Builders of small machine tools, packaging lines and retrofit kits need a 2 kW AC servo motor with a built-in shaft encoder and no holding brake. They order it online, singly or in small lots, and run it from a drive they already own. It must bolt up and plug in without adapters, because a motor that doesn't fit comes straight back. It travels by parcel, so nothing delicate may lie exposed. A failed encoder must be replaceable without taking out the rotor.

The motor often sits on a gearbox whose oil splashes its front. Coolant reaches the rest. It starts, stops and reverses all day.

We sell in the middle of the market and expect 20,000 a year. The maker has press, casting, moulding, machining, welding, winding and board-assembly shops, with suppliers for forgings, extrusions, plating, heat treatment and standard parts.

| Need | Target or limit |
|---|---|
| Continuous output, 40 °C air | 9.55 N m at 2000 rpm |
| Peak torque; top speed | 28.65 N m; 3000 rpm |
| Drive | three-phase, 200–230 V; 11 A continuous, 33 A peak |
| Winding temperature | 130 °C at most |
| Shaft load | 490 N sideways at mid-length, 98 N axial |
| Bearing rating life at that load, 2000 rpm | 20,000 h |
| Position | 17 bits a turn, angle known at power-on; 5 V, RS-485 |
| Sealing, plugs fitted | IP65 |
| Length behind mounting face | 220 mm at most |
| Height above shaft axis | 110 mm at most |
| Mass | 7.5 kg at most |
| Mounting | 100 mm square flange; pilot 95 h7, 5 mm high; four M8 on a 115 mm circle |
| Shaft | 22 h6, ending 45 mm from the mounting face, for an 8 × 7 × 36 key |
| Sockets | MS3102 shell 20: inserts 20-18 (power) and 20-29 (signal) |

---

## What 100 mm of frame must deliver

The output is 9.55 N m × 209 rad/s = 2.0 kW. The square leaves room for a stator about 90 mm across. I take a 54 mm bore and a 93 mm stack. With the rotor's radius of 26.45 mm, the shear in the air gap is 9.55 / (2π × 0.02645² × 0.093) = 23 kPa continuous and 70 kPa at peak. That settles the kind of motor.

| Choice | Alternative | Why it loses |
|---|---|---|
| Permanent-magnet rotor | Induction rotor | At about 8 kPa without a fan, the stack would be 93 × 23/8 = 270 mm; the limit is 220 mm for everything |
| Twelve single-tooth segments | One-piece stator ring | A winding needle needs a free lane. At about 38% copper instead of 55%, copper loss rises by nearly half |
| Extruded housing, two shields | Die-cast cup | 1° of draft over 132 mm leaves 2.3 mm a side to bore away |
| Encoder on its own bearings | Disc on the motor shaft | Shaft growth of 0.1 mm would use a quarter of the 0.4 mm reading gap |
| Power socket on a pedestal | Socket on the housing | Its barrel is 11.5 mm deep; the stator starts under 5 mm below the surface |

## Copper, iron and magnets

Ten poles face twelve teeth. Each tooth carries 22 turns of 1.3 mm square wire, wound while the segment is open on both sides. A slot holds 44 × 1.69 = 74 mm² of copper in about 134 mm².

Four coils in series make a phase of 88 turns, linking an estimated 0.0865 Wb. That gives 0.0865 × 1.5 × 5 × 1.414 = 0.92 N m/A, so rated torque takes 10.4 A. At 33 A the teeth begin to saturate and I estimate 28.7 N m with the magnets at 80 °C. Beside a case near 100 °C they lose about 2%, which leaves 28.1 N m: too little. At 3000 rpm the winding induces 0.0865 × 1571 × 1.225 = 166 V. This fits a 200 V supply, but peak torque will fall away near top speed.

The rotor has two rows of ten magnets under a glass band, with a 0.55 mm air gap. Cogging repeats 60 times a turn, every 6°, so offsetting the rows by 3° sets their main ripples against each other.

## Getting rid of 170 W

I estimate 170 W of loss at the rated point. The body has about 0.09 m² of surface. At 10 W/m²K it would rise 170 / 0.9 = 190 K alone, so the heat must leave through the flange. On a 400 × 400 × 20 mm aluminium plate I estimate the winding near 110 °C.

The stator is shrunk 0.1 mm tight into the housing, and filled epoxy joins the end turns to the bore. At 180 °C the housing's seat grows 90 × 23e-6 × 160 = 0.33 mm, so the stator drops in with 0.23 mm free. A dowel in a notch guides it.

## Shaft and bearings

The side load acts 38.5 mm ahead of the front bearing's centre, and the bearings are 128 mm apart. The front one carries 490 × 166.5/128 = 637 N, the rear one 147 N.

A 6205 locates the shaft at the front. A 6204 slides at the rear against a wave washer of up to about 155 N. With 98 N of thrust added, the front bearing's equivalent load is 0.56 × 637 + 2 × 253 = 863 N. Its 14 kN rating gives (14,000/863)³ = 4,270 million turns, or about 35,000 h. The front one needs C3 clearance, because both its rings are pressed in place; the rear one is ordered the same.

The shaft is weakest at the end of its output keyway. Taken as an 18 mm round, it sees 25 MPa in torsion and 11.5 MPa in bending, 45 MPa combined before the notch effect. Even a notch factor of 3 gives only 135 MPa, and C45 bears about 250 MPa in endless reversal.

## Reading the angle

The 512-line track, divided by 256, gives 131,072 steps, which is 17 bits. Tracks of 511 and 480 lines give the angle at standstill.

The hub sits on a 1:10 taper. A flat steel tether stops the encoder body from turning but yields to run-out. The hub may land at any angle, because the board is to store the zero.

## Pieces at 20,000 a year

| Pieces | Material | Process | What it asks of the shape |
|---|---|---|---|
| Housing | 6063-T6 | extruded, sawn, bored, milled | constant section; grooves along its length |
| Shields, encoder cover, pedestal | A380 | die-cast, machined | thin walls, draft, cored holes, stock on the machined faces |
| Stator sheets | M400-50A, 0.5 mm | progressive die | pegs that interlock each stack |
| Rotor sheets | DC01, 1.5 mm | progressive die | tab, magnet ribs; flux is steady, so plain sheet serves |
| Shaft | C45 | turned, knurled, milled, ground | seats step down from one collar |
| End insulators | PBT-GF30 V0 | moulded | skirts that reach into the slots |
| Coils | copper wire, 1.3 mm square | wound on the open tooth | bends of at least 2.2 mm radius, at the wire's middle |
| Slot liners; separators and label | PET film | hot-formed; die-cut | constant thickness |
| Balance plates | C260 brass | stamped, bored | room to drill |
| Bearing retainer; tether | DC01; 301 stainless | stamped | flat |
| Encoder body; hub | 6061-T6; 303 stainless | turned | seats for glued bearings |
| Dust ring | PBT-GF30 | moulded | draft one way |
| Gaskets made here | NBR | die-cut or moulded | 20% squeeze |
| Connection and encoder boards | FR4 | etched | round outlines |

Magnets, bearings, seals, O-rings, optical parts, sockets, potting resin and screws are bought.

## Keeping oil and coolant out

A 24 × 40 × 7 lip seal at the front has its open side toward the gearbox. Each shield's spigot carries a 1.5 mm O-ring in a 1.2 mm gland. The cover and pedestal gaskets lie in recesses, so the rims round them meet metal to metal.

## Leads and earth

Three 2 mm² leads run from the power socket through a rubber-lined slot to a ring-shaped board behind the coils. The earth lead ends inside the pedestal, on bare housing under its own screw. No wire is fixed to the rear shield. Five signal wires have a service loop, so the cover can be held aside while they are unplugged.

## Building and servicing it

1. Stack, insulate and wind the segments; close the ring and solder on the connection board.
2. Shrink the stator into the housing and pot it.
3. Fit the pedestal, earth lead and power socket, and solder the phase leads through the open rear.
4. Build the rotor with its front shield and guide it in; fit the rear shield.
5. Fit the encoder, store its zero, close the cover and press in the oil seal.

To change an encoder, remove the cover, the taper screw and two tether screws. An M5 jacking screw pushes the hub off. The new zero must then be stored.

## Check against the brief

| Target | Verdict |
|---|---|
| 9.55 N m at 2000 rpm, 40 °C | To be tested; expected only on the large aluminium plate. Smaller or steel mounts need derating; buyers must be asked what mounts they have |
| 28.65 N m peak | Missed hot, on an estimate of 28.1 N m. The stack must be lengthened, for which 20 mm is free, then tested |
| 3000 rpm | To be tested; 166 V induced. The torque left there on 200 V must be worked out |
| Drive current | To be tested; estimates 10.4 A (10.6 A hot) and 33 A |
| Winding below 130 °C | To be tested; estimate near 110 °C on that plate |
| Shaft loads | Met; 45 MPa nominal at the keyway, 135 MPa with its notch, against about 250 MPa |
| 20,000 h rating life | Met; about 35,000 h. Grease life near 100 °C is to be tested |
| 17 bits, angle at power-on, 5 V, RS-485 | Not shown yet. The disc suits 17 bits, but the modelled board has only detector and socket: interpolator, memory, regulator and RS-485 driver must be added. Protocol and pin order must be matched to buyers' drives; accuracy to be tested |
| IP65 | To be tested, with sealed plugs. Friction may take the NBR lip past its 100 °C; an FKM seal may be needed, so its temperature must be worked out |
| Length | Met; 199.5 mm of 220 mm |
| Height above axis | Met; 97.4 mm of 110 mm |
| Mass | Met on estimate against 7.5 kg; 6.6 kg stated, the most that the pieces may sum to. Weigh the first |
| Flange, shaft, sockets | Shaft and sockets met; flange missed. The seal's hub, up to 48 mm across, stands 2 mm past the pilot and would strike a machine recessed only for the pilot. A hub that ends no further out than the pilot must be worked out, with its casting, before release; the model doesn't have it. The 22 mm diameter ends 1.5 mm before the mounting face. The key is not supplied |
| Encoder change with rotor in place | Met; all its fastenings are reached from behind the rear shield |
| Parcel transport | To be tested; the encoder is under metal. The sockets stand proud, so each travels in a plastic cap, with foam between it and the carton |
| Middle price | Not costed; pieces and labour must be priced before release |

The winding has no temperature sensor, and a drive that only counts current can't tell a small mount from the large plate. So a sheet in the box gives lower current limits for smaller and steel mounts, for the buyer to set in the drive. Its figures must still be found by heat tests on such mounts, and the motor isn't released without them.

Some weak spots stay open. The power pins are rated at 23 A, so 33 A must stay brief; the time allowed must be got from the socket's maker and set in the drive. Whole turns are lost at power-off. The detector's pin numbers must be checked against the part bought.

design.py (build123d, millimetres) builds the pieces and their assembly, and ends with product, the parts list, where each made piece names the folder of its shop programs. Its other words: bodies: what moves as one, the first standing still; joins: how the copies of a body hold; joints: a tree, each at 0 in the pose drawn; flexible: thin and springy; cables: drawn only; order: each copy with the way it comes from, and how far; show: about six seconds of the product at work; stands: false if it is held, hung or bolted down; mounted: what a wall, door or bench holds; in_place: wound, tied or threaded where it sits; yearly: how many are made in a year; spec: the ratings, loads, sizes and flows of such a product; drives: what moves each axis; tools: tool points with their payload. Part 1 of 2:

FILE: design.py
"""2 kW AC servo motor: 12 wound segments, 10 poles, optical 17-bit encoder, oil seal, no brake.

Pieces on the motor's axis are drawn about z, with +y toward the receptacles.
Stations (names ending in _Z) are measured back from the mounting face.
"""
import math

from build123d import *


# Mounting face: 100 mm servo flange, pilot 95 h7, four M8 on a 115 circle
FRAME = 100
FLANGE_T = 12
FLANGE_CORNER = 8
PILOT_D, PILOT_H = 95, 5
MOUNT_PCD, MOUNT_HOLE = 115, 9
RIM_R, LEDGE_R, LEDGE_Z = 44, 40.5, -2.7
STEP_R, STEP_Z = 29.3, -2.5
NOSE_R, NOSE_Z = 23.7, -7
DISH_Z = -0.3

# Body
HOUSING_Z, REAR_Z, REAR_FACE_Z, END_Z = 14, 146, 155.5, 199.5
BARREL_R = 48.5
BLOCK_SHORT, BLOCK_LONG, BLOCK_RELIEVED = 30.5, 32.5, 22.5  # an ISO 7089 M8 washer clears the long side
GROOVE_W, GROOVE_FIRST, GROOVE_PITCH, GROOVES = 3.5, 8.4, 6, 3
TIE_R, TIE_ANGLE = 53.25, 32
TIE_POCKET_W, TIE_POCKET_Z, REAR_LUG_T = 9.8, 6, 3.5
LABEL_Z, LABEL_W, LABEL_L, LABEL_T = 60, 42, 23, 0.2

# Casting and machining
STOCK, BORE_STOCK = 0.5, 0.25  # on faces, and at the wide end of cored bores
DRAFT, CORE_DRAFT = 1.5, 3
SHIELD_WALL, SHIELD_RIB_W, SHIELD_RIBS = 3.5, 3.2, 6
SPIGOT_STOCK, CAST_CORNER, RETAINER_BOSS, COVER_BOSS = 0.4, 0.8, 7.6, 6.5
FRONT_MOAT_R, REAR_MOAT_R, MOAT_Z, BAY_Y, POCKET_WALL = 47.2, 48.1, 5.5, 23, 1.7
LEAD_IN = 0.5
PITCH = {2: 0.4, 2.5: 0.45, 3: 0.5, 4: 0.7, 5: 0.8}
CLEARANCE = {2: 2.4, 2.5: 2.9, 3: 3.4, 4: 4.5, 5: 5.5}
TIE_THREAD, RETAINER_THREAD, PEDESTAL_THREAD = 14, 9.5, 5.3
COVER_THREAD, RECEPTACLE_THREAD, TETHER_THREAD, TAPER_THREAD = 6.5, 5.4, 6.5, 10.5
BODY_THREAD, BOARD_THREAD = 5.5, 5.6

# Spigots and seals
EXTRUDED_BORE, FRONT_BORE, REAR_BORE = 87, 88, 90.5
SPIGOT_L, SPIGOT_PLAY, SPIGOT_WALL = 4.5, 0.04, 3
CORD, FRONT_O_RING, REAR_O_RING = 1.5, 85, 88
O_GROOVE_W, O_GROOVE_AT, O_GLAND = 2.1, 1.2, 1.2
GASKET_T, RECESS, RECESS_RIM, RECESS_CORNER, GASKET_PLAY, GASKET_W = 1.5, 1.2, 0.9, 4.2, 0.2, 3.1
FLANGE_GASKET_T, FLANGE_GAP = 0.8, 0.65
SEAL_BORE, SEAL_D, SEAL_W, SEAL_Z, SEAL_GRIP = 24, 40, 7, -0.5, 0.2
SEAL_LIP, GARTER_R, GARTER_D, GARTER_AT = 5.3, 14.6, 1.8, 5
WEB_HOLE, WEB_RELIEF = 35, 45

# Bearings (bore, outside, width, inner ring's shoulder)
FRONT_BEARING, FRONT_BEARING_Z = (25, 52, 15, 33.6), 8.5
REAR_BEARING, REAR_BEARING_Z = (20, 47, 14, 28.6), 137
SMALL_BEARING = (12, 21, 5, 14.9)
BEARING_GRIP, SEAT_GRIP, BEARING_SLIP, GLUE_GAP = 0.01, 0.02, 0.02, 0.03
FRONT_WALL_Z, FRONT_HUB_R, REAR_WALL_Z, REAR_HUB_R = DISH_Z + SHIELD_WALL, 29, REAR_FACE_Z + STOCK - SHIELD_WALL, 26.4
HUB_GROOVE_R, HUB_GROOVE_Z = 22, 2.5
RETAINER_Z, NIP = FRONT_BEARING_Z + FRONT_BEARING[2], 0.2  # the ring, 14.88 to 15 wide, stands proud of the hub, so the retainer clamps it
HUB_END_Z = RETAINER_Z - NIP
CREEP_RING, CREEP_RING_Z = 46.5, REAR_BEARING_Z + REAR_BEARING[2] / 2  # an O-ring keeps the sliding outer ring from creeping in its warm seat
RETAINER_T, RETAINER_BORE, RETAINER_D, RETAINER_R, RETAINER_EAR = 2, 45, 58, 31.5, 5.5
WAVE_Z, WAVE_H, WAVE_FREE, WAVE_T, WAVE_W, WAVES = REAR_BEARING_Z + REAR_BEARING[2], 2, 3.3, 0.6, 4.6, 3
CIRCLIP_T, CIRCLIP_GROOVE_D, CIRCLIP_GROOVE_W = 1.2, 23.9, 1.3  # DIN 471, 25 mm

# Shaft: end 22 h6 with a keyway for a DIN 6885 key 8 x 7 x 36
SHAFT_D, SHAFT_Z = 22, -45
KEY_W, KEY_DEPTH, KEY_L = 8, 4, 36
CENTRE_D, CENTRE_DEPTH, CENTRE_MOUTH = 2.5, 4, 3.2
TRACK_Z, JOURNAL_Z, COLLAR_D, CORE_SEAT_D, SHOULDER_D = -1.5, 4.8, 32, 28, 25
CORE_GRIP, PLATE_GRIP = 0.04, 0.06  # the core's seat is knurled over this size, for the punched bore
FRONT_PLATE_BORE, REAR_PLATE_BORE = 28.5, 27.5  # the front plate passes over the knurl, and the core over the rear plate's seat
CORE_KEYWAY_W, CORE_KEYWAY_R, TAB_PLAY = 5, 12.55, 0.1
STUB_D, TAPER_Z, TAPER_END_Z, TAPER_END_D, TAPER, TAPER_DRAW = 12, 158.5, 170, 8, 0.1, 0.15
JACK_BORE, JACK_DEPTH, JACK_MOUTH = 4.3, 2.1, 5.6  # a 60 degree seat after DIN 332-D keeps the jacking screw off the M4 thread

# Stator
SLOTS, SHEET_T, SHEETS = 12, 0.5, 186
SHEET_STEEL = "electrical steel M400-50A"
STACK_Z, STACK_L = 35.5, SHEET_T * SHEETS
STACK_END_Z = STACK_Z + STACK_L
STATOR_D, STATOR_BORE, STATOR_GRIP = 90, 54, 0.1  # 0.04 of the grip is left at rated load
DOWEL_D, DOWEL_L, DOWEL_Z, NOTCH_W, NOTCH_R = 4, 6, 124, 4.3, 43.5
TOOTH_W, SHOE_R, YOKE_R, SLOT_MOUTH, SLOT_CORNER = 7, 28.4, 40.2, 4.5, 0.5
TONGUE_R, TONGUE_W, TONGUE_H = 43.5, 2, 0.5
SKIRT_T, SKIRT_L, END_SHEETS = 0.8, 2.9, 6
LOCK_D, LOCK_H, LOCK_GRIP, TOOTH_LOCKS = 2, 0.3, 0.02, [(32, 0), (40.5, 0)]  # half-sheared pegs that interlock the sheets
LINER_T, LINER_LIP, LINER_FLAP, LINER_PROUD = 0.25, 7.3, 10.3, 0.5
LINER_L = STACK_L + 2 * LINER_PROUD
INSULATOR_D, INSULATOR_H, INSULATOR_WALL, INSULATOR_BASE, SADDLE_H = 87, 7.2, 1.4, 0.9, 1.95
FLANGE_R, FLANGE_W, FLANGE_H, GATE_SINK = 27.2, 13.8, 6.2, 0.5
SEPARATOR_T, SEPARATOR_R, SEPARATOR_W, SEPARATOR_L = 0.25, 29, 12, STACK_L + INSULATOR_H + 6
WIRE, ROW_PITCH, LAYER_PITCH = 1.3, 1.4, 1.35
WIRE_SIDE, WIRE_TOP, WIRE_BEND, FIRST_ROW = 4.48, 2.7, 2.2, 39.2
ROWS, OUTER_ROWS = 8, 7
START_LEAD, LEAD_H = (41, -0.5), 9.8
RESIN_FILM = 0.03
RING_BOARD_T, RING_BOARD_D, RING_BOARD_BORE, LEAD_HOLE = 2, 88, 57, 1.9
RING_BOARD_Z = STACK_END_Z + INSULATOR_H
TERMINAL_R, TERMINAL_PITCH, TERMINAL_HOLE = 36.3, 5.5, 2

# Rotor
POLES, SKEW = 10, 3
CORE_STEEL, CORE_SHEET_T, CORE_LOCK_H = "steel DC01", 1.5, 0.6  # the core turns with the field, so its flux is steady and plain sheet serves
CORE_SHEETS = round(STACK_L / CORE_SHEET_T)
MAGNET_SEAT_R, MAGNET_R, MAGNET_W, BAND_T = 22, 26.2, 13, 0.25  # the air gap over the band is 0.55
MAGNET_PLAY = 0.25  # in each row, for the scatter of stack and magnets between the balance plates
MAGNET_L = STACK_L / 2 - MAGNET_PLAY
STACKING_R, STACKING_HOLE = 18, 2.5
PLATE_D, PLATE_T = 52, 4  # they cover the magnets' ends, and are drilled to balance the rotor

# Receptacles: MS3102 shell size 20, thread 1 1/4-18 UNEF
POWER_Z, SIGNAL_Z = 124.5, 180
RECEPTACLE_W, RECEPTACLE_T, RECEPTACLE_HOLES, RECEPTACLE_H = 38, 2.7, 29.4, 22.7
COUPLING_D, COUPLING_PITCH, COUPLING_BORE = 31.75, 25.4 / 18, 27
SHELL_BACK_D, SHELL_BACK_L, PANEL_HOLE = 28.6, 11.5, 29.5  # MIL-DTL-5015 rear barrel, 29.0 at most, and its hole at the throat
INSERT_D, INSERT_COLLAR_D, INSERT_FRONT, CUP_L = 25, 26.4, 7, 4
PEDESTAL_W, PEDESTAL_H, PEDESTAL_WALL, PEDESTAL_CORNER = 39, 24.2, 3, 3
LAND_W, LAND_CORNER, LAND_Y = 40.5, 3.5, FRAME / 2 - 0.2  # milled bare for the pedestal and the earth lug
LEAD_SLOT_W, LEAD_SLOT_L, LEAD_SLOT_CORNER, LEAD_SLOT_Z = 21, 11, 3.5, 135.5
GROMMET_WALL, GROMMET_L, LEAD_D = 1, 5.2, 2.1
EARTH_Z, LUG_T, LUG_L, LUG_H, LUG_ANGLE, LUG_ROOM, LOCK_WASHER_T = 114.5, 0.8, 14, 2.1, -35, 10, 1

# Encoder cover
COVER_Z = REAR_FACE_Z
COVER_R, COVER_DRAFT, COVER_WALL, PLATFORM_W = 35, 1, 3, 39
RIB_R, RIB_W, RIB_BLEND, RIB_PLACES, RIBS = 37.4, 2, 1.5, 27, 21
COVER_FOOT_R, COVER_FOOT_T, COVER_SCREW_R, COVER_EAR = 39, 4.5, 42, 5
COVER_PILOT_D, COVER_PILOT_BORE, DECK_T, HAUNCH_W, HAUNCH_H = 65, 58, 5.2, 7, 4
COVER_PILOT_Z, COVER_REGISTER_D, COVER_REGISTER_L = 159.5, COVER_PILOT_D + 0.2, 4.6

# Encoder
TETHER_Z, TETHER_T, TETHER_FOOT_R, TETHER_TAB_R = 160.5, 0.3, 27.5, 14
TETHER_W, TETHER_WINDOW, TETHER_ARM_W, TETHER_ARM_L, TETHER_SLIT, TETHER_PAD = 50, 35, 1, 30, 1, 6.5
ENCODER_Z, ENCODER_D, ENCODER_L, ENCODER_LIP = TETHER_Z + TETHER_T, 46, 12.7, 1.2
ENCODER_BOSS_D, ENCODER_LIP_BORE = 34, 18.5
SMALL_BEARING_Z, SMALL_BEARING_PITCH = ENCODER_Z + ENCODER_LIP, 6
HUB_Z, HUB_FLANGE_D, HUB_FLANGE_T, HUB_SHOULDER_D, HUB_SOCKET, JACK = 160, 20, 1.7, 14.5, 11, 5
DISC_Z, DISC_BORE, DISC_D, DISC_T, DISC_SEAT_D = 176, 12, 34, 1, 11.9
TRACK_R, EMITTER_ANGLE, EMITTER_Z, EMITTER_WIRE_Z = 14.5, 300, 166.5, 164
CAN_D, CAN_H, CAN_RIM_D, CAN_RIM_T, CAN_ROOM = 4.7, 2.7, 5.4, 0.3, 3  # TO-46; its chip lies 1 above the base, in the lens's focus
EMITTER_HOLE, EMITTER_POCKET, EMITTER_WIRE_HOLE, EMITTER_PAD_R, EMITTER_PAD_PITCH = 4.75, 5.5, 2.5, 20.8, 2.4
LENS_D, LENS_T, LENS_EDGE, LENS_FOCUS, LENS_Z, LENS_SEAT, LIGHT_HOLE = 5, 2.2, 0.9, 6, 172, 5.05, 4.2
DETECTOR_W, DETECTOR_T, READ_GAP = 5, 0.9, 0.4
ENCODER_BOARD_Z, BOARD_T = DISC_Z + DISC_T + READ_GAP + DETECTOR_T, 1.6
DUST_RING_Z, DUST_RING_WALL = ENCODER_Z + ENCODER_L, 1.6
DUST_RING_H = ENCODER_BOARD_Z - DUST_RING_Z
BOARD_SCREW_R, BOARD_SCREW_ANGLE, BOARD_EYE = 20.2, 30, 9
SOCKET_Y = 16.5

BASE = (Align.CENTER, Align.CENTER, Align.MIN)
HANG = (Align.CENTER, Align.CENTER, Align.MAX)


def slope(degrees):
    return math.tan(math.radians(degrees))


def polar(radius, degrees):
    return radius * math.cos(math.radians(degrees)), radius * math.sin(math.radians(degrees))


def turned(x, y, degrees):
    return polar(math.hypot(x, y), math.degrees(math.atan2(y, x)) + degrees)


def circle_of(radius, count, first=0):
    return [polar(radius, first + 360 * k / count) for k in range(count)]


def outline(corners, plane=Plane.XY):
    """A closed outline through (u, v) or (u, v, radius)."""
    with BuildSketch() as flat:
        with BuildLine():
            Polyline(*[c[:2] for c in corners], close=True)
        make_face()
        for u, v, radius in (c for c in corners if len(c) == 3):
            fillet(flat.vertices().sort_by_distance((u, v, 0))[0], radius)
    face = flat.sketch.face()
    return plane * (face if face.normal_at().Z > 0 else -face)


def section(corners):
    """Half a section (r, z), to revolve about z."""
    return outline(corners, Plane.XZ)


def at(z):
    return Plane.XY.offset(z)


def on_top(height, z):
    """A plane that faces +y over station z; its y axis points to the front."""
    return Plane(origin=(0, height, z), x_dir=(1, 0, 0), z_dir=(0, 1, 0))


def drafted(sketch, z, height, degrees):
    """A prism on station z that narrows along +z."""
    with BuildPart() as prism:
        extrude(at(z) * sketch, height)
        draft(prism.faces().filter_by(Axis.Z, reverse=True), at(z), degrees)
    return prism.part


def drill_depth(size, depth):
    return round(depth + 1.6 * PITCH[size], 1)


def tapped(size, depth):
    """A blind tapped hole below each current location."""
    Cylinder(size / 2, depth, align=HANG, mode=Mode.SUBTRACT)
    Cylinder((size - PITCH[size]) / 2, drill_depth(size, depth), align=HANG, mode=Mode.SUBTRACT)


def boss(diameter, height, draft=2, mode=Mode.ADD):
    """A drafted boss, with its narrow end at each current location; it widens along +z if height is positive."""
    wide = diameter / 2 + abs(height) * slope(draft)
    if height > 0:
        Cone(diameter / 2, wide, height, align=BASE, mode=mode)
    else:
        Cone(wide, diameter / 2, -height, align=HANG, mode=mode)


TIES = circle_of(TIE_R, 4, TIE_ANGLE)
MOUNTS = circle_of(MOUNT_PCD / 2, 4, 45)
RETAINER_SCREWS = circle_of(RETAINER_R, 3, 90)
COVER_SCREWS = circle_of(COVER_SCREW_R, 4, 45)
TETHER_FEET = circle_of(TETHER_FOOT_R, 2)
TETHER_TABS = circle_of(TETHER_TAB_R, 2, 90)
BOARD_SCREWS = circle_of(BOARD_SCREW_R, 3, BOARD_SCREW_ANGLE)
RECEPTACLE_SCREWS = [(i * RECEPTACLE_HOLES / 2, j * RECEPTACLE_HOLES / 2) for i, j in ((1, 1), (-1, 1), (-1, -1), (1, -1))]
TEETH = [90 + 360 * k / SLOTS for k in range(SLOTS)]
TERMINALS = {"U": (-TERMINAL_PITCH, TERMINAL_R), "V": (0, TERMINAL_R), "W": (TERMINAL_PITCH, TERMINAL_R)}
EMITTER = polar(TRACK_R, EMITTER_ANGLE)


# ---------------------------------------------------------------- frame

def body_outline(reach=BLOCK_LONG, corner=3.5):
    """The barrel with four blocks in a pinwheel; each block reaches further on the side of its screw."""
    with BuildSketch() as body:
        Circle(BARREL_R)
        with PolarLocations(0, 4):
            add(outline([(BLOCK_LONG + 2, -BLOCK_SHORT), (FRAME / 2, -BLOCK_SHORT, 2), (FRAME / 2, reach, corner), (BLOCK_LONG + 1, reach)]))
        fillet([v for v in body.vertices() if abs(math.hypot(v.X, v.Y) - BARREL_R) < 0.01], 2)
    return body.sketch


def housing_profile():
    with BuildSketch() as grooves:
        with Locations([(0, side * (GROOVE_FIRST + k * GROOVE_PITCH)) for side in (1, -1) for k in range(GROOVES)]):
            Rectangle(FRAME + 2, GROOVE_W)
        Circle(BARREL_R, mode=Mode.SUBTRACT)
    with BuildSketch() as profile:
        add(body_outline())
        add(grooves.sketch, mode=Mode.SUBTRACT)
        ribs = GROOVE_FIRST + (GROOVES - 1) * GROOVE_PITCH + GROOVE_W
        fillet([v for v in profile.vertices() if abs(v.Y) < ribs], 0.5)
        Circle(EXTRUDED_BORE / 2, mode=Mode.SUBTRACT)
    return profile.sketch


def housing_bore():
    """From the rear: the rear register, the stator's seat, its shoulder, the front register."""
    rear, seat, front = REAR_BORE / 2, STATOR_D / 2, FRONT_BORE / 2
    return [(rear + 0.4, REAR_Z), (rear, REAR_Z - 1), (rear, STACK_END_Z + 2), (seat, STACK_END_Z + 1), (seat, STACK_Z),
            (front, STACK_Z), (front, HOUSING_Z + 1), (front + 0.4, HOUSING_Z)]


def pedestal_seat():
    with BuildSketch() as seat:
        RectangleRounded(LAND_W, LAND_W, LAND_CORNER)
    return seat.sketch


def make_housing():
    with BuildPart() as housing:
        extrude(at(HOUSING_Z) * housing_profile(), REAR_Z - HOUSING_Z)
        revolve(section([(0, REAR_Z), *housing_bore(), (0, HOUSING_Z)]), Axis.Z, mode=Mode.SUBTRACT)
        with Locations([Location((x, y, REAR_Z)) for x, y in TIES] + [Location((x, y, HOUSING_Z), (180, 0, 0)) for x, y in TIES]):
            tapped(5, TIE_THREAD)
        extrude(on_top(LAND_Y, POWER_Z) * pedestal_seat(), 1, mode=Mode.SUBTRACT)
        with Locations(on_top(LAND_Y, POWER_Z)), Locations(RECEPTACLE_SCREWS):
            tapped(3, PEDESTAL_THREAD)
        with BuildSketch(on_top(LAND_Y, LEAD_SLOT_Z)):  # way for the leads
            RectangleRounded(LEAD_SLOT_W, LEAD_SLOT_L, LEAD_SLOT_CORNER)
        extrude(amount=-9, mode=Mode.SUBTRACT)
        with Locations(on_top(LAND_Y, DOWEL_Z)):  # reamed for the dowel that guides the stator in
            Hole(DOWEL_D / 2, LAND_Y - NOTCH_R)
        with Locations(on_top(LAND_Y, EARTH_Z)):  # M4 through, for the earth screw
            Hole(2, LAND_Y - NOTCH_R)
    return housing.part


def spigot(bore, face, way):
    """A spigot with its O-ring groove, from its tip to the face that it stands on."""
    r, root, z = (bore - SPIGOT_PLAY) / 2, bore / 2 - O_GLAND, lambda out: face + way * out
    return [(r - LEAD_IN, z(SPIGOT_L)), (r, z(SPIGOT_L - LEAD_IN)), (r, z(O_GROOVE_AT + O_GROOVE_W)), (root, z(O_GROOVE_AT + O_GROOVE_W)),
            (root, z(O_GROOVE_AT)), (r, z(O_GROOVE_AT)), (r, face)]


def moat(bore, outside, joint, floor, one_block=False):
    """It cores a shield's rim round the spigot, and widens into the thick corner of each block."""
    ring, x, y = bore / 2 + SPIGOT_STOCK, FRAME / 2 - POCKET_WALL, POCKET_WALL - BLOCK_SHORT
    with BuildPart() as steel:
        with BuildSketch(at(joint)) as mouth:
            Circle(outside)
            with PolarLocations(0, 4):
                add(outline([(0, y), (x, y), (x, -BAY_Y), (0, -BAY_Y)]))
            Circle(ring, mode=Mode.SUBTRACT)
            if one_block:
                add(outline([(BLOCK_LONG, y), (FRAME, y), (FRAME, BLOCK_RELIEVED - POCKET_WALL), (BLOCK_LONG, BLOCK_RELIEVED - POCKET_WALL)]), mode=Mode.INTERSECT)
            fillet([v for v in mouth.vertices() if abs(v.Y) > 0.01], 1.1)
        extrude(amount=floor - joint, dir=(0, 0, 1))
        draft(steel.faces().filter_by(Axis.Z, reverse=True), at(joint), math.copysign(CORE_DRAFT, floor - joint))
        fillet(steel.edges().group_by(Axis.Z)[-1 if floor > joint else 0], 0.5)
    return steel.part


def ribs(first, root, top):
    """A star of drafted ribs with round backs, from station root to station top."""
    half, tip = SHIELD_RIB_W / 2, SHIELD_RIB_W / 2 - abs(top - root) * slope(CORE_DRAFT)
    with BuildPart() as rib:
        extrude(outline([(-half, root), (half, root), (tip, top, 1), (-tip, top, 1)], Plane.YZ.offset(STUB_D)), FRAME / 2, dir=(1, 0, 0))
    with BuildPart() as star:
        with PolarLocations(0, SHIELD_RIBS, first):
            add(rib.part)
    return star.part


def bosses(places, diameter, top, root):
    with BuildPart() as group:
        with Locations(at(top)), Locations(places):
            boss(diameter, root - top)
    return group.part


def is_corner(edge, part):
    normals = [face.normal_at(edge @ 0.5) for face in part.faces() if any(edge.is_same(own) for own in face.edges())]
    return normals[0].get_angle(normals[-1]) > 15


def ribbed_room(inner, outer, floor, mouth, *standing):
    """The die's steel for a ring-shaped room, round the ribs and bosses that stand in it, with all its corners rounded.

    inner and outer are its radii at the floor and at the mouth.
    """
    with BuildPart() as steel:
        revolve(section([(inner[0], floor), (outer[0], floor), (outer[1], mouth), (inner[1], mouth)]), Axis.Z)
        add(standing, mode=Mode.SUBTRACT)
        fillet([edge for edge in steel.edges() if is_corner(edge, steel.part) and abs((edge @ 0.5).Z - mouth) > 0.01], CAST_CORNER)
    return steel.part


def front_shield_casting():
    """A ribbed shell with all its bores and through holes cored. The front bearing's shoulder is the backs of six short ribs."""
    pilot, spigot_r, joint, hub_end = PILOT_D / 2 + BORE_STOCK, FRONT_BORE / 2 + SPIGOT_STOCK, HOUSING_Z + STOCK, HUB_END_Z + STOCK
    seal, seat, web, tip = SEAL_D / 2 - BORE_STOCK, FRONT_BEARING[1] / 2 - BORE_STOCK, WEB_HOLE / 2 - BORE_STOCK, joint + SPIGOT_L
    rim, seal_floor, shoulder, clear = FRONT_BORE / 2 - SPIGOT_WALL, SEAL_Z + SEAL_W - STOCK, FRONT_BEARING_Z + BORE_STOCK, hub_end + 0.5
    room = ribbed_room((FRONT_HUB_R + 0.8, FRONT_HUB_R), (rim - 0.7, rim + 0.25), FRONT_WALL_Z, clear,
                       ribs(0, FRONT_WALL_Z - 1, FLANGE_T - 1), bosses(RETAINER_SCREWS, RETAINER_BOSS, clear + 1, FRONT_WALL_Z - 1))
    groove = ribbed_room((HUB_GROOVE_R + 0.5, HUB_GROOVE_R - 1), (seat - 0.8, seat), HUB_GROOVE_Z, clear, ribs(0, HUB_GROOVE_Z - 0.5, shoulder))
    with BuildPart() as casting:
        with BuildSketch(at(FLANGE_T)):
            RectangleRounded(FRAME, FRAME, FLANGE_CORNER)
        extrude(amount=-FLANGE_T - STOCK, taper=DRAFT)
        extrude(at(FLANGE_T) * body_outline(), joint - FLANGE_T, taper=CORE_DRAFT)
        Cylinder(RIM_R + 0.2, 2 * tip, mode=Mode.SUBTRACT)
        revolve(section([
            (web - 0.3, seal_floor), (seal - 0.6, seal_floor, 0.8), (seal, NOSE_Z), (NOSE_R, NOSE_Z, 1), (NOSE_R + 0.3, STEP_Z, 0.8), (STEP_R, STEP_Z, 0.8),
            (STEP_R + 0.2, DISH_Z, 0.8), (LEDGE_R - 0.3, DISH_Z, 0.8), (LEDGE_R, LEDGE_Z, 0.6), (RIM_R - 0.3, LEDGE_Z, 0.8), (RIM_R, -PILOT_H, 0.6),
            (pilot, -PILOT_H), (pilot + 0.2, -STOCK, 0.5), (BARREL_R + 0.5, -STOCK), (BARREL_R - 1, joint), (spigot_r, joint), (spigot_r - 0.2, tip),
            (rim - 1, tip), (rim - 1, hub_end), (seat - 2, hub_end), (seat - 2, shoulder), (web, shoulder)]), Axis.Z)
        add([room, groove], mode=Mode.SUBTRACT)
        add(moat(FRONT_BORE, FRONT_MOAT_R, joint, MOAT_Z), mode=Mode.SUBTRACT)
        with BuildSketch(at(TIE_POCKET_Z)):
            with PolarLocations(0, 4), Locations((TIES[0][0] + TIE_POCKET_W / 2, TIES[0][1])):
                SlotCenterToCenter(TIE_POCKET_W, TIE_POCKET_W)
        extrude(amount=-TIE_POCKET_Z - PILOT_H - 1, taper=-CORE_DRAFT, mode=Mode.SUBTRACT)
        with Locations(at(-STOCK)), Locations(MOUNTS):  # cast to size at the face, and wider behind
            boss(MOUNT_HOLE - 0.1, FLANGE_T + STOCK, CORE_DRAFT, Mode.SUBTRACT)
        with Locations(at(TIE_POCKET_Z)), Locations(TIES):
            boss(CLEARANCE[5] - 1.3, joint - TIE_POCKET_Z, CORE_DRAFT + 0.5, Mode.SUBTRACT)
    return casting.part


def front_bearing_bore():
    """From the rear: the bearing's N7 seat, the relief for its seal, the web."""
    r = (FRONT_BEARING[1] - SEAT_GRIP) / 2
    return [(r + LEAD_IN, HUB_END_Z), (r, HUB_END_Z - LEAD_IN), (r, FRONT_BEARING_Z), (WEB_RELIEF / 2, FRONT_BEARING_Z),
            (WEB_RELIEF / 2 - LEAD_IN, FRONT_BEARING_Z - LEAD_IN), (WEB_HOLE / 2, FRONT_BEARING_Z - LEAD_IN), (WEB_HOLE / 2, SEAL_Z + SEAL_W)]


def seal_bore():
    r = SEAL_D / 2
    return [(r + 0.4, NOSE_Z), (r, NOSE_Z + 1), (r, SEAL_Z + SEAL_W), (WEB_HOLE / 2, SEAL_Z + SEAL_W)]


def make_front_shield():
    far, tip = FRAME, HOUSING_Z + SPIGOT_L
    with BuildPart() as shield:
        add(front_shield_casting())
        revolve(section([(PILOT_D / 2 - 0.4, -PILOT_H), (PILOT_D / 2, 0.4 - PILOT_H), (PILOT_D / 2, 0), (far, 0), (far, -PILOT_H)]), Axis.Z, mode=Mode.SUBTRACT)
        revolve(section([*spigot(FRONT_BORE, HOUSING_Z, 1), (far, HOUSING_Z), (far, HUB_END_Z + STOCK), (0, HUB_END_Z + STOCK), (0, HUB_END_Z),
                         (RETAINER_R + 6, HUB_END_Z), (RETAINER_R + 6, tip)]), Axis.Z, mode=Mode.SUBTRACT)
        revolve(section([(0, HUB_END_Z), *front_bearing_bore()[:-1], *seal_bore()[::-1], (0, NOSE_Z)]), Axis.Z, mode=Mode.SUBTRACT)
        with Locations(MOUNTS):
            Hole(MOUNT_HOLE / 2)
        with Locations(TIES):
            Hole(CLEARANCE[5] / 2)
        with Locations(at(HUB_END_Z)), Locations(RETAINER_SCREWS):
            tapped(4, RETAINER_THREAD)
    return shield.part


def rear_shield_casting():
    """A ribbed shell; the bearing's seat, the shaft's eye and the rim's four blocks are cored."""
    joint, face, floor = REAR_Z - STOCK, REAR_FACE_Z + STOCK, WAVE_Z + WAVE_H - STOCK
    spigot_r, tip, hub_end, seat = REAR_BORE / 2 + SPIGOT_STOCK, joint - SPIGOT_L, REAR_BEARING_Z - STOCK, REAR_BEARING[1] / 2 - BORE_STOCK
    rim, eye, pilot, root = REAR_BORE / 2 - SPIGOT_WALL, STUB_D / 2 + 1 - BORE_STOCK, COVER_PILOT_D / 2 + STOCK, REAR_WALL_Z + 1
    room = ribbed_room((REAR_HUB_R + 0.6, REAR_HUB_R), (rim - 0.6, rim + 0.25), REAR_WALL_Z, hub_end - 0.5, ribs(30, root, REAR_Z + 1.5),
                       bosses(COVER_SCREWS, COVER_BOSS, REAR_Z + 0.5, root), bosses(TETHER_FEET, TETHER_PAD, REAR_WALL_Z - 2, root))
    pocket = moat(REAR_BORE, REAR_MOAT_R, joint, REAR_WALL_Z, one_block=True)
    with BuildPart() as casting:
        add(drafted(body_outline(), joint, REAR_LUG_T + STOCK, DRAFT))
        add(drafted(body_outline(BLOCK_RELIEVED, 2), joint, face - joint, DRAFT))
        with Locations(at(REAR_Z)):
            Cylinder(spigot_r - 1, 40, mode=Mode.SUBTRACT)
        revolve(section([  # inside
            (eye, floor), (seat - 0.65, floor, 0.8), (seat, hub_end), (rim - 1, hub_end), (rim - 1, tip), (spigot_r - 0.2, tip), (spigot_r, joint),
            (spigot_r + 1.8, joint), (spigot_r + 1.8, face), (pilot, face, 0.8), (pilot - 0.2, COVER_PILOT_Z), (COVER_PILOT_BORE / 2 + 0.4, COVER_PILOT_Z),
            (COVER_PILOT_BORE / 2, REAR_FACE_Z, 1.5), (eye - 0.3, REAR_FACE_Z)]), Axis.Z)
        add(room, mode=Mode.SUBTRACT)
        with PolarLocations(0, 4):
            add(pocket, mode=Mode.SUBTRACT)
        with Locations(at(TETHER_Z + STOCK)), Locations(TETHER_FEET):  # pads that hold the tether clear
            boss(TETHER_PAD, REAR_FACE_Z - TETHER_Z - 2 * STOCK, CORE_DRAFT)
    return casting.part


def rear_bearing_bore():
    r, floor, eye = (REAR_BEARING[1] + BEARING_SLIP) / 2, WAVE_Z + WAVE_H, STUB_D / 2 + 1
    return [(r + LEAD_IN, REAR_BEARING_Z), (r, REAR_BEARING_Z + LEAD_IN), (r, floor), (eye, floor), (eye, REAR_FACE_Z + STOCK)]


CREEP_GROOVE_R = REAR_BEARING[1] / 2 + O_GLAND


def cover_pilot():
    r = COVER_PILOT_D / 2
    return [(r - LEAD_IN, COVER_PILOT_Z), (r, COVER_PILOT_Z - LEAD_IN), (r, REAR_FACE_Z)]


def make_rear_shield():
    far, tip = FRAME, REAR_Z - SPIGOT_L
    with BuildPart() as shield:
        add(rear_shield_casting())
        revolve(section([*spigot(REAR_BORE, REAR_Z, -1), (far, REAR_Z), (far, REAR_BEARING_Z - STOCK), (0, REAR_BEARING_Z - STOCK), (0, REAR_BEARING_Z),
                         (REAR_HUB_R + 2, REAR_BEARING_Z), (REAR_HUB_R + 2, tip)]), Axis.Z, mode=Mode.SUBTRACT)
        revolve(section([(0, REAR_BEARING_Z), *rear_bearing_bore(), (0, REAR_FACE_Z + STOCK)]), Axis.Z, mode=Mode.SUBTRACT)
        with Locations(at(CREEP_RING_Z)):
            Cylinder(CREEP_GROOVE_R, O_GROOVE_W, mode=Mode.SUBTRACT)
        revolve(section([(0, TETHER_Z), (cover_pilot()[0][0], TETHER_Z), *cover_pilot(), (far, REAR_FACE_Z), (far, TETHER_Z + STOCK), (0, TETHER_Z + STOCK)]), Axis.Z, mode=Mode.SUBTRACT)
        with Locations(at(REAR_Z)), Locations(TIES):
            Hole(CLEARANCE[5] / 2)
        with Locations(at(REAR_FACE_Z)), Locations(COVER_SCREWS):
            tapped(3, COVER_THREAD)
        with Locations(at(TETHER_Z)), Locations(TETHER_FEET):
            tapped(3, TETHER_THREAD)
    return shield.part


COVER_L = END_Z - COVER_Z + STOCK
COVER_FLARE = COVER_L * slope(COVER_DRAFT)


def keyhole(radius, width, top, corner, haunches=False):
    """The cover's section: a round cup under a square platform."""
    half = [(width / 2, top - HAUNCH_H, corner), (width / 2 - HAUNCH_W, top, corner)] if haunches else [(width / 2, top, corner)]
    with BuildSketch() as shape:
        Circle(radius)
        add(outline([(width / 2, 0), *half, *[(-x, y, r) for x, y, r in half[::-1]], (-width / 2, 0)]))
        fillet([v for v in shape.vertices() if abs(math.hypot(v.X, v.Y) - radius) < 0.01], 1.5)
    return shape.sketch


def cover_foot():
    with BuildSketch() as foot:
        Circle(COVER_FOOT_R)
        with PolarLocations(COVER_SCREW_R - COVER_EAR / 2, 4, 45):
            SlotCenterToCenter(COVER_EAR, 2 * COVER_EAR)
        fillet([v for v in foot.vertices() if abs(math.hypot(v.X, v.Y) - COVER_FOOT_R) < 0.01], 2)
    return foot.sketch


def cover_room():
    """What the core leaves free inside the cover; haunches keep the receptacle's tapped holes blind."""
    mouth = keyhole(COVER_PILOT_D / 2 - 0.2, PLATFORM_W + 2 * (COVER_FLARE - COVER_WALL - 0.2), FRAME / 2 - DECK_T, 3, haunches=True)
    with BuildPart() as room:
        extrude(at(COVER_Z - STOCK) * mouth, COVER_L - COVER_WALL, taper=DRAFT)
        fillet(room.edges().group_by(Axis.Z)[-1], 1)
    return room.part


def cover_window():
    """The opening under the signal receptacle."""
    with BuildPart() as window:
        with Locations(on_top(FRAME / 2 - DECK_T - HAUNCH_H - 0.5, SIGNAL_Z)):
            boss(PANEL_HOLE, DECK_T + HAUNCH_H + 2.5, CORE_DRAFT)
    return window.part


def cover_outline():
    """The cover's section at its mouth, with the ribs blended into the cup."""
    cup = COVER_R + COVER_FLARE
    with BuildSketch() as ribbed:
        add(keyhole(cup, PLATFORM_W + 2 * COVER_FLARE, FRAME / 2 + COVER_FLARE + 0.3, 1.8))
        with PolarLocations(RIB_R - RIB_W / 2, RIBS, -90 - (RIBS // 2) * 360 / RIB_PLACES, RIBS * 360 / RIB_PLACES):
            Circle(RIB_W / 2 + COVER_FLARE)
        fillet([v for v in ribbed.vertices() if abs(math.hypot(v.X, v.Y) - cup) < 0.01 and abs(math.degrees(math.atan2(v.X, v.Y))) > 180 - RIBS * 180 / RIB_PLACES], RIB_BLEND)
    return ribbed.sketch


def encoder_cover_casting():
    mouth = at(COVER_Z - STOCK)
    with BuildPart() as casting:
        extrude(mouth * cover_outline(), COVER_L, taper=COVER_DRAFT)
        fillet(casting.edges().group_by(Axis.Z)[-1], 0.6)
        extrude(mouth * cover_foot(), COVER_FOOT_T + STOCK, taper=CORE_DRAFT)
        add(cover_room(), mode=Mode.SUBTRACT)
        add(cover_window(), mode=Mode.SUBTRACT)
    return casting.part


def cover_recess(inset=0):
    """The gasket's bed; the rim round it bears on the rear shield."""
    grow = COVER_FLARE - RECESS_RIM - inset
    return keyhole(COVER_REGISTER_D / 2 + GASKET_W + 3 * GASKET_PLAY - inset, PLATFORM_W + 2 * grow, FRAME / 2 - RECESS_RIM - inset, RECESS_CORNER - inset)


def make_encoder_cover():
    with BuildPart() as cover:
        add(encoder_cover_casting())
        split(bisect_by=at(COVER_Z), keep=Keep.TOP)
        split(bisect_by=on_top(FRAME / 2, 0), keep=Keep.BOTTOM)
        extrude(at(COVER_Z) * cover_recess(), RECESS, mode=Mode.SUBTRACT)
        with Locations(at(COVER_Z)):
            Cylinder(COVER_REGISTER_D / 2, COVER_REGISTER_L, align=BASE, mode=Mode.SUBTRACT)
            with Locations(COVER_SCREWS):
                Hole(CLEARANCE[3] / 2, COVER_FOOT_T + 1)
        with Locations(on_top(FRAME / 2, SIGNAL_Z)), Locations(RECEPTACLE_SCREWS):
            tapped(3, RECEPTACLE_THREAD)
    return cover.part


def make_cover_gasket():
    with BuildPart() as gasket:
        with BuildSketch():
            add(cover_recess(GASKET_PLAY))
            add(cover_recess(GASKET_PLAY + GASKET_W), mode=Mode.SUBTRACT)
        extrude(amount=GASKET_T)
    return gasket.part


PEDESTAL_FOOT = PEDESTAL_W + 2 * (PEDESTAL_H + 2 * STOCK) * slope(1)


def pedestal_recess(inset=0):
    """The gasket's bed; the rim round it bears on bare metal of the housing."""
    with BuildSketch() as bed:
        side = PEDESTAL_FOOT - 2 * (RECESS_RIM + inset)
        RectangleRounded(side, side, RECESS_CORNER - inset)
    return bed.sketch


def pedestal_casting():
    height, foot = PEDESTAL_H + 2 * STOCK, PEDESTAL_FOOT
    with BuildPart() as casting:
        with BuildSketch(at(-STOCK)):
            RectangleRounded(foot, foot, PEDESTAL_CORNER)
        extrude(amount=height, taper=1)
        with BuildSketch(mode=Mode.PRIVATE) as room:
            Rectangle(foot - 2 * PEDESTAL_WALL, foot - 2 * PEDESTAL_WALL)
            with Locations([(x * 1.2, y * 1.2) for x, y in RECEPTACLE_SCREWS]):
                RectangleRounded(14, 14, 3.5, mode=Mode.SUBTRACT)
            fillet([v for v in room.vertices() if max(abs(v.X), abs(v.Y)) > foot / 2 - PEDESTAL_WALL - 0.01], 2)
        core = drafted(room.sketch, -STOCK, height - PEDESTAL_WALL - STOCK, 2.2)
        add(core.fillet(0.8, core.edges().group_by(Axis.Z)[-1]), mode=Mode.SUBTRACT)
        with Locations(at(height - STOCK)):
            Cone(PANEL_HOLE / 2, PANEL_HOLE / 2 + 0.4, PEDESTAL_WALL + STOCK, align=HANG, mode=Mode.SUBTRACT)
        with Locations(at(PEDESTAL_H / 2)), Locations(RECEPTACLE_SCREWS):
            Cone(CLEARANCE[3] / 2, CLEARANCE[3] / 2 + 0.55, height / 2, align=BASE, mode=Mode.SUBTRACT)
            Cone(CLEARANCE[3] / 2 + 0.55, CLEARANCE[3] / 2, height / 2, align=HANG, mode=Mode.SUBTRACT)
    return casting.part


def make_pedestal():
    with BuildPart() as pedestal:
        add(pedestal_casting())
        split(bisect_by=at(0), keep=Keep.TOP)
        split(bisect_by=at(PEDESTAL_H), keep=Keep.BOTTOM)
        extrude(pedestal_recess(), RECESS, mode=Mode.SUBTRACT)
    return pedestal.part


def make_pedestal_gasket():
    """Its collar lines the slot as the leads' grommet; it covers the dowel, and leaves the earth lug its bare seat."""
    with BuildPart() as gasket:
        with BuildSketch():
            add(pedestal_recess(GASKET_PLAY))
            with Locations(RECEPTACLE_SCREWS):
                Circle(CLEARANCE[3] / 2, mode=Mode.SUBTRACT)
            with Locations(Location((0, POWER_Z - EARTH_Z), LUG_ANGLE)), Locations((LUG_L / 2 - 1.5, 0)):
                SlotCenterToCenter(LUG_L - 3, LUG_ROOM, mode=Mode.SUBTRACT)
        extrude(amount=GASKET_T)
        with BuildSketch(), Locations((0, POWER_Z - LEAD_SLOT_Z)):
            RectangleRounded(LEAD_SLOT_W, LEAD_SLOT_L, LEAD_SLOT_CORNER)
        extrude(amount=-GROMMET_L, taper=1)
        with BuildSketch(at(GASKET_T)), Locations((0, POWER_Z - LEAD_SLOT_Z)):
            RectangleRounded(LEAD_SLOT_W - 2 * GROMMET_WALL, LEAD_SLOT_L - 2 * GROMMET_WALL, LEAD_SLOT_CORNER - GROMMET_WALL)
        extrude(amount=-GASKET_T - GROMMET_L - 1, taper=0.5, mode=Mode.SUBTRACT)
    return gasket.part


def make_label():
    with BuildPart() as label:
        with BuildSketch():
            RectangleRounded(LABEL_W, LABEL_L, 2)
        extrude(amount=LABEL_T)
    return label.part


def make_bearing_retainer():
    with BuildPart() as retainer:
        with BuildSketch() as plate:
            Circle(RETAINER_D / 2)
            with PolarLocations(RETAINER_R - RETAINER_EAR / 2, 3, 90):
                SlotCenterToCenter(RETAINER_EAR, 2 * RETAINER_EAR)
            fillet([v for v in plate.vertices() if abs(math.hypot(v.X, v.Y) - RETAINER_D / 2) < 0.01], 2)
            Circle(RETAINER_BORE / 2, mode=Mode.SUBTRACT)
            with Locations(RETAINER_SCREWS):
                Circle(CLEARANCE[4] / 2, mode=Mode.SUBTRACT)
        extrude(amount=RETAINER_T)
    return retainer.part


# ---------------------------------------------------------------- stator

HALF_SLOT = 180 / SLOTS


def slot_corners(grow=0):
    """One slot, centred on +x, between teeth with parallel sides."""
    side, shoe, yoke, corner = TOOTH_W / 2 - grow, SHOE_R - grow, YOKE_R + grow, SLOT_CORNER + grow
    tip = (shoe - SLOT_MOUTH / 2 / math.sin(math.radians(HALF_SLOT))) * slope(HALF_SLOT)
    half = [(STATOR_BORE / 2 - 2, -SLOT_MOUTH / 2), turned(shoe, tip, -HALF_SLOT),
            (*turned(shoe, side, -HALF_SLOT), corner), (*turned(yoke, side, -HALF_SLOT), corner)]
    return [*half, (yoke / math.cos(math.radians(HALF_SLOT)), 0), *[(c[0], -c[1], *c[2:]) for c in half[::-1]]]


def notch_corners():
    """Behind each tooth. The winder's chuck holds the segment by it, the top one runs on the dowel, and the resin keys into all."""
    half, out = NOTCH_W / 2, STATOR_D / 2 + 0.5
    return [(NOTCH_R, half, 0.3), (out, half), (out, -half), (NOTCH_R, -half, 0.3)]


def segment(grow=0):
    """One tooth on +x with its twelfth of the yoke, which has a tongue at one end and a groove at the other."""
    joint = [(TONGUE_R - TONGUE_W / 2, 0), (TONGUE_R, TONGUE_H, 0.8), (TONGUE_R + TONGUE_W / 2, 0), (STATOR_D, 0)]
    ends = [[(*turned(x, y, side * HALF_SLOT), *radius) for x, y, *radius in joint[::-side]] for side in (-1, 1)]
    with BuildSketch() as tooth:
        Circle((STATOR_D + STATOR_GRIP) / 2)
        Circle(STATOR_BORE / 2, mode=Mode.SUBTRACT)
        add(outline([(0, 0), *ends[0], *ends[1]]), mode=Mode.INTERSECT)
        with Locations(Rot(0, 0, HALF_SLOT), Rot(0, 0, -HALF_SLOT)):
            add(outline(slot_corners(grow)), mode=Mode.SUBTRACT)
        add(outline(notch_corners()), mode=Mode.SUBTRACT)
    return tooth.sketch


def interlocked(shape, locks, thickness=SHEET_T, peg=LOCK_H):
    """A sheet with a peg under each pit; the die presses the pegs into the sheet that it blanked before."""
    with BuildPart() as sheet:
        extrude(shape, thickness)
        with Locations(locks):
            Cylinder((LOCK_D + LOCK_GRIP) / 2, peg, align=HANG)
        with Locations(at(thickness)), Locations(locks):
            Cylinder(LOCK_D / 2, peg, align=HANG, mode=Mode.SUBTRACT)
    return sheet.part


def pierced(shape, locks, thickness=SHEET_T):
    """The first sheet of a stack has holes in place of pegs, and so parts it from the stack before."""
    with BuildPart() as sheet:
        extrude(shape, thickness)
        with Locations(locks):
            Hole(LOCK_D / 2)
    return sheet.part


def make_stator_lamination():
    return interlocked(segment(), TOOTH_LOCKS)


def make_end_lamination():
    """At both ends of a segment the slot is wider by the insulator's skirt."""
    return interlocked(segment(SKIRT_T), TOOTH_LOCKS)


def make_first_lamination():
    return pierced(segment(SKIRT_T), TOOTH_LOCKS)


def liner_face(inset=0):
    """Along the back of the shoe, the side of the tooth and the yoke."""
    shoe, side, yoke, corner = SHOE_R + inset, TOOTH_W / 2 + inset, YOKE_R - inset, SLOT_CORNER - inset
    return [(shoe, LINER_LIP), (shoe, side, corner), (yoke, side, corner), (yoke, LINER_FLAP)]


def make_slot_liner():
    """Hot-formed film on each side of a tooth; its legs spring against shoe and yoke. It laps the insulators by 3.4 at both ends, and stands 2 beyond the shoe's tip."""
    with BuildPart() as liner:
        extrude(outline([*liner_face(), *liner_face(LINER_T)[::-1]]), LINER_L)
    return liner.part


LINER_SIDES = [Location((0, 0, -LINER_PROUD)), Location((0, 0, STACK_L + LINER_PROUD), (180, 0, 0))]
STACK_ENDS = [Location((0, 0, 0), (180, 0, 0)), Location((0, 0, STACK_L))]


def make_phase_separator():
    """Slid between the two coils of a slot once the ring is closed; the connection board stops it."""
    with BuildPart() as separator:
        with BuildSketch():
            RectangleRounded(SEPARATOR_W, SEPARATOR_L, 2)
        extrude(amount=SEPARATOR_T)
    return separator.part


IN_SLOT = Location((SEPARATOR_R + SEPARATOR_W / 2, SEPARATOR_T / 2, STACK_L + INSULATOR_H - SEPARATOR_L / 2), (90, 0, 0))


def make_end_insulator():
    """The cap on each end of a tooth; its skirts reach into the slots, under the liners."""
    rim, side = INSULATOR_D / 2, TOOTH_W / 2
    with BuildSketch() as room:
        with Locations((FLANGE_R, 0)):
            Rectangle(rim, 2 * LINER_FLAP, align=(Align.MIN, Align.CENTER))
        Circle(rim, mode=Mode.INTERSECT)
        with Locations((rim, 0)):  # a flat for the gate keeps its vestige clear of the stator's dowel and the housing's bore
            Rectangle(2 * GATE_SINK, 2 * LINER_FLAP, mode=Mode.SUBTRACT)
    with BuildPart() as insulator:
        with BuildSketch():
            add(segment())
            add(room.sketch, mode=Mode.INTERSECT)
        extrude(amount=INSULATOR_BASE)
        with BuildSketch():
            add(segment())
            add(segment(SKIRT_T), mode=Mode.SUBTRACT)
            add(room.sketch, mode=Mode.INTERSECT)
        extrude(amount=-SKIRT_L)
        extrude(outline([(-side, 0), (side, 0), (side, SADDLE_H, 1.2), (-side, SADDLE_H, 1.2)], Plane.YZ.offset(SHOE_R - 0.5)), YOKE_R - SHOE_R + 0.5)
        with BuildSketch():  # the flange that keeps the turns out of the bore
            with Locations(((FLANGE_R + SHOE_R) / 2, 0)):
                Rectangle(SHOE_R - FLANGE_R, FLANGE_W)
        extrude(amount=FLANGE_H, taper=1)
        with BuildSketch(at(INSULATOR_BASE)):  # the wall that carries the connection board
            add(room.sketch)
            Circle(rim - INSULATOR_WALL, mode=Mode.SUBTRACT)
        extrude(amount=INSULATOR_H - INSULATOR_BASE, taper=1)
    return insulator.part


def runs():
    """The straights of one coil in the order wound, as (radius, side, layer): 22 turns in three layers."""
    order = [(0, side, row) for row in range(ROWS) for side in (1, -1)]
    order += [(1, side, row) for row in range(ROWS)[::-1] for side in (-1, 1)][1:]
    order += [(2, side, row) for row in range(OUTER_ROWS) for side in (1, -1)][1:]
    return [(FIRST_ROW - row * ROW_PITCH, side * (WIRE_SIDE + layer * LAYER_PITCH), layer) for layer, side, row in order]

def winding():
    """The wire from its start lead to its end lead, as corners (x before, x after, y, z, bend radius); it steps to the next row in the bend that leads into a slot."""
    (x0, y0), top = START_LEAD, STACK_L + WIRE_TOP
    corners = [(x0, x0, y0, STACK_L + LEAD_H, 0), (x0, x0, y0, top, WIRE_BEND), (x0, FIRST_ROW, WIRE_SIDE, top, WIRE_BEND)]
    for (xa, ya, _), (xb, yb, layer) in zip(runs(), runs()[1:]):
        rise = layer * LAYER_PITCH
        z = -WIRE_TOP - rise if ya > 0 else top + rise
        corners += [(xa, xa, ya, z, WIRE_BEND + rise), (xa, xb, yb, z, WIRE_BEND + rise)]
    return corners + [(xb, xb, yb, STACK_L + LEAD_H, 0)]


def make_coil():
    """Square enamelled wire, wound on the single segment, which is open on both sides."""
    corners, lengths = winding(), []
    ways = [Vector(0, b[2] - a[2], b[3] - a[3]).normalized() for a, b in zip(corners, corners[1:])]
    wire = lambda point, way: Plane(origin=point, x_dir=(1, 0, 0), z_dir=way) * Face.make_rect(WIRE, WIRE)
    here = Vector(corners[0][1:4])
    for (x0, x1, y, z, radius), way, after in zip(corners[1:], ways, ways[1:] + [None]):
        stop = Vector(x0, y, z) - way * radius
        lengths.append(Solid.extrude(wire(here, way), stop - here))
        if after:
            here, axis = Vector(x1, y, z) + after * radius, way.cross(after)
            centre, step = stop + after * radius, (x1 - x0) * axis.X
            if abs(step) < 1e-6:
                lengths.append(Solid.revolve(wire(stop, way), 90, Axis(centre, axis)))
            else:
                frame = Plane(origin=centre, x_dir=-after, z_dir=axis * math.copysign(1, step))
                path = frame * Edge.make_helix(4 * abs(step), abs(step), radius, lefthand=step < 0)
                lengths.append(Solid.sweep(wire(stop, way), Wire([path]), is_frenet=True))
    with BuildPart() as coil:
        add(lengths[0].fuse(*lengths[1:], glue=True, tol=1e-3))
    return coil.part


def coil_room():
    """The room of one coil and its two leads, as a block."""
    half, (x0, y0), (x1, y1, _) = WIRE / 2 + RESIN_FILM, START_LEAD, runs()[-1]
    with BuildPart() as room:
        for layer, rows in ((1, ROWS), (2, OUTER_ROWS)):
            grow = layer * LAYER_PITCH + half
            with BuildSketch(Plane.YZ.offset(FIRST_ROW + half)), Locations((0, STACK_L / 2)):
                RectangleRounded(2 * (WIRE_SIDE + grow), STACK_L + 2 * (WIRE_TOP + grow), WIRE_BEND + grow)
            extrude(amount=-(rows - 1) * ROW_PITCH - 2 * half)
        with BuildSketch(at(STACK_L)):
            add(outline([(FIRST_ROW, y0 - half), (x0 + half, y0 - half), (x0 + half, WIRE_SIDE + half), (FIRST_ROW, WIRE_SIDE + half)]))
            with Locations((x1, y1)):
                Rectangle(2 * half, 2 * half)
        extrude(amount=LEAD_H)
    return room.part


def make_potting():
    """Resin, poured in the housing round the end turns and through slots and notches; plugs keep bore, lead slot and earth thread bare."""
    bore, seat, front, rear, end = STATOR_BORE / 2, STATOR_D / 2, FRONT_BORE / 2, REAR_BORE / 2, STACK_L + INSULATOR_H
    insulator, liner = make_end_insulator(), make_slot_liner()
    with BuildPart() as potting:
        revolve(section([(bore, -INSULATOR_H), (front, -INSULATOR_H), (front, 0), (seat, 0), (seat, STACK_L + 1), (rear, STACK_L + 2), (rear, end), (bore, end)]), Axis.Z)
        with BuildSketch():
            Circle(seat + 1)
            with PolarLocations(0, SLOTS):
                add(outline(notch_corners()), mode=Mode.SUBTRACT)
            with PolarLocations(0, SLOTS, HALF_SLOT):
                add(outline(slot_corners()), mode=Mode.SUBTRACT)
        extrude(amount=STACK_L, mode=Mode.SUBTRACT)
        with PolarLocations(0, SLOTS):
            with Locations(STACK_ENDS):
                add(insulator, mode=Mode.SUBTRACT)
            with Locations(LINER_SIDES):
                add(liner, mode=Mode.SUBTRACT)
            add(coil_room(), mode=Mode.SUBTRACT)
        with PolarLocations(0, SLOTS, HALF_SLOT):
            add(IN_SLOT * make_phase_separator(), mode=Mode.SUBTRACT)
        with Locations(on_top(RING_BOARD_D / 2, LEAD_SLOT_Z - STACK_Z)):
            Box(LEAD_SLOT_W, LEAD_SLOT_L, 2, align=BASE, mode=Mode.SUBTRACT)
        with Locations(on_top(LAND_Y - DOWEL_L, DOWEL_Z - STACK_Z)):
            Cylinder(DOWEL_D / 2, DOWEL_L, align=BASE, mode=Mode.SUBTRACT)
    return potting.part


COIL_STARTS = [turned(*START_LEAD, angle) for angle in TEETH]
COIL_ENDS = [turned(*runs()[-1][:2], angle) for angle in TEETH]


def make_connection_board():
    with BuildPart() as board:
        with BuildSketch():
            Circle(RING_BOARD_D / 2)
            Circle(RING_BOARD_BORE / 2, mode=Mode.SUBTRACT)
            with Locations(COIL_STARTS + COIL_ENDS):
                Circle(LEAD_HOLE / 2, mode=Mode.SUBTRACT)
            with Locations(list(TERMINALS.values())):
                Circle(TERMINAL_HOLE / 2, mode=Mode.SUBTRACT)
        extrude(amount=RING_BOARD_T)
    return board.part


# ---------------------------------------------------------------- rotor

FRONT_JOURNAL_D, REAR_JOURNAL_D = FRONT_BEARING[0] + BEARING_GRIP, REAR_BEARING[0] + BEARING_GRIP
SEAT_D, SEAT_Z, SEAT_END_Z = CORE_SEAT_D + CORE_GRIP, STACK_Z - PLATE_T, STACK_END_Z + PLATE_T + 1.5
FRONT_PLATE_SEAT_D, REAR_PLATE_SEAT_D = FRONT_PLATE_BORE + PLATE_GRIP, REAR_PLATE_BORE + PLATE_GRIP


def taper_d(z):
    return TAPER_END_D + (TAPER_END_Z - z) * TAPER


def shaft_front():
    """From the drive end to the collar."""
    end, track, journal, collar = SHAFT_D / 2, SEAL_BORE / 2, FRONT_JOURNAL_D / 2, COLLAR_D / 2
    return [(end - 1, SHAFT_Z), (end, SHAFT_Z + 1), (end, TRACK_Z), (track - 0.4, TRACK_Z), (track, TRACK_Z + 1), (track, JOURNAL_Z),
            (journal, JOURNAL_Z + 0.6), (journal, RETAINER_Z), (collar - LEAD_IN, RETAINER_Z), (collar, RETAINER_Z + LEAD_IN)]


def shaft_rear():
    """From the encoder's taper to the collar."""
    stub, journal, shoulder, seat, collar, bearing_end = STUB_D / 2, REAR_JOURNAL_D / 2, SHOULDER_D / 2, SEAT_D / 2, COLLAR_D / 2, WAVE_Z + LEAD_IN
    front, rear = FRONT_PLATE_SEAT_D / 2, REAR_PLATE_SEAT_D / 2
    return [(TAPER_END_D / 2 - 0.3, TAPER_END_Z), (taper_d(TAPER_END_Z - 0.3) / 2, TAPER_END_Z - 0.3), (taper_d(TAPER_Z) / 2, TAPER_Z),
            (stub - LEAD_IN, TAPER_Z), (stub, TAPER_Z - LEAD_IN), (stub, bearing_end), (journal - LEAD_IN, bearing_end), (journal, WAVE_Z), (journal, REAR_BEARING_Z),
            (shoulder - LEAD_IN, REAR_BEARING_Z), (shoulder, REAR_BEARING_Z - LEAD_IN), (shoulder, SEAT_END_Z), (rear - 0.4, SEAT_END_Z), (rear, SEAT_END_Z - 1),
            (rear, STACK_END_Z), (seat, STACK_END_Z - LEAD_IN), (seat, STACK_Z), (front, STACK_Z - LEAD_IN), (front, SEAT_Z), (collar - 0.3, SEAT_Z), (collar, SEAT_Z - 0.3)]


def make_shaft():
    cone = SHAFT_Z + (CENTRE_MOUTH - CENTRE_D) / 2 / slope(30)
    with BuildPart() as shaft:
        revolve(section([(0, SHAFT_Z + CENTRE_DEPTH), (CENTRE_D / 2, SHAFT_Z + CENTRE_DEPTH), (CENTRE_D / 2, cone), (CENTRE_MOUTH / 2, SHAFT_Z),
                         *shaft_front(), *shaft_rear()[::-1], (0, TAPER_END_Z)]), Axis.Z)
        with BuildSketch(at(FRONT_BEARING_Z)):
            Circle(COLLAR_D / 2)
            Circle(CIRCLIP_GROOVE_D / 2, mode=Mode.SUBTRACT)
        extrude(amount=-CIRCLIP_GROOVE_W, mode=Mode.SUBTRACT)
        with BuildSketch(Plane.XZ.offset(SHAFT_D / 2 - KEY_DEPTH)):
            with Locations((0, SHAFT_Z)):
                SlotOverall(2 * KEY_L, KEY_W, rotation=90)
        extrude(amount=KEY_DEPTH + 1, mode=Mode.SUBTRACT)
        with BuildSketch(Plane.XZ.offset(CORE_KEYWAY_R)):  # for the tabs of the rotor's sheets
            with Locations((0, SEAT_END_Z)):
                SlotCenterToCenter(2 * (SEAT_END_Z - STACK_Z), CORE_KEYWAY_W, rotation=90)
        extrude(amount=KEY_DEPTH, mode=Mode.SUBTRACT)
        with Locations(at(TAPER_END_Z)):
            tapped(4, TAPER_THREAD)
            CounterSinkHole(JACK_BORE / 2, JACK_MOUTH / 2, JACK_DEPTH, 60)
    return shaft.part


ROTOR_LOCKS = circle_of(STACKING_R, POLES // 2, 360 / POLES)
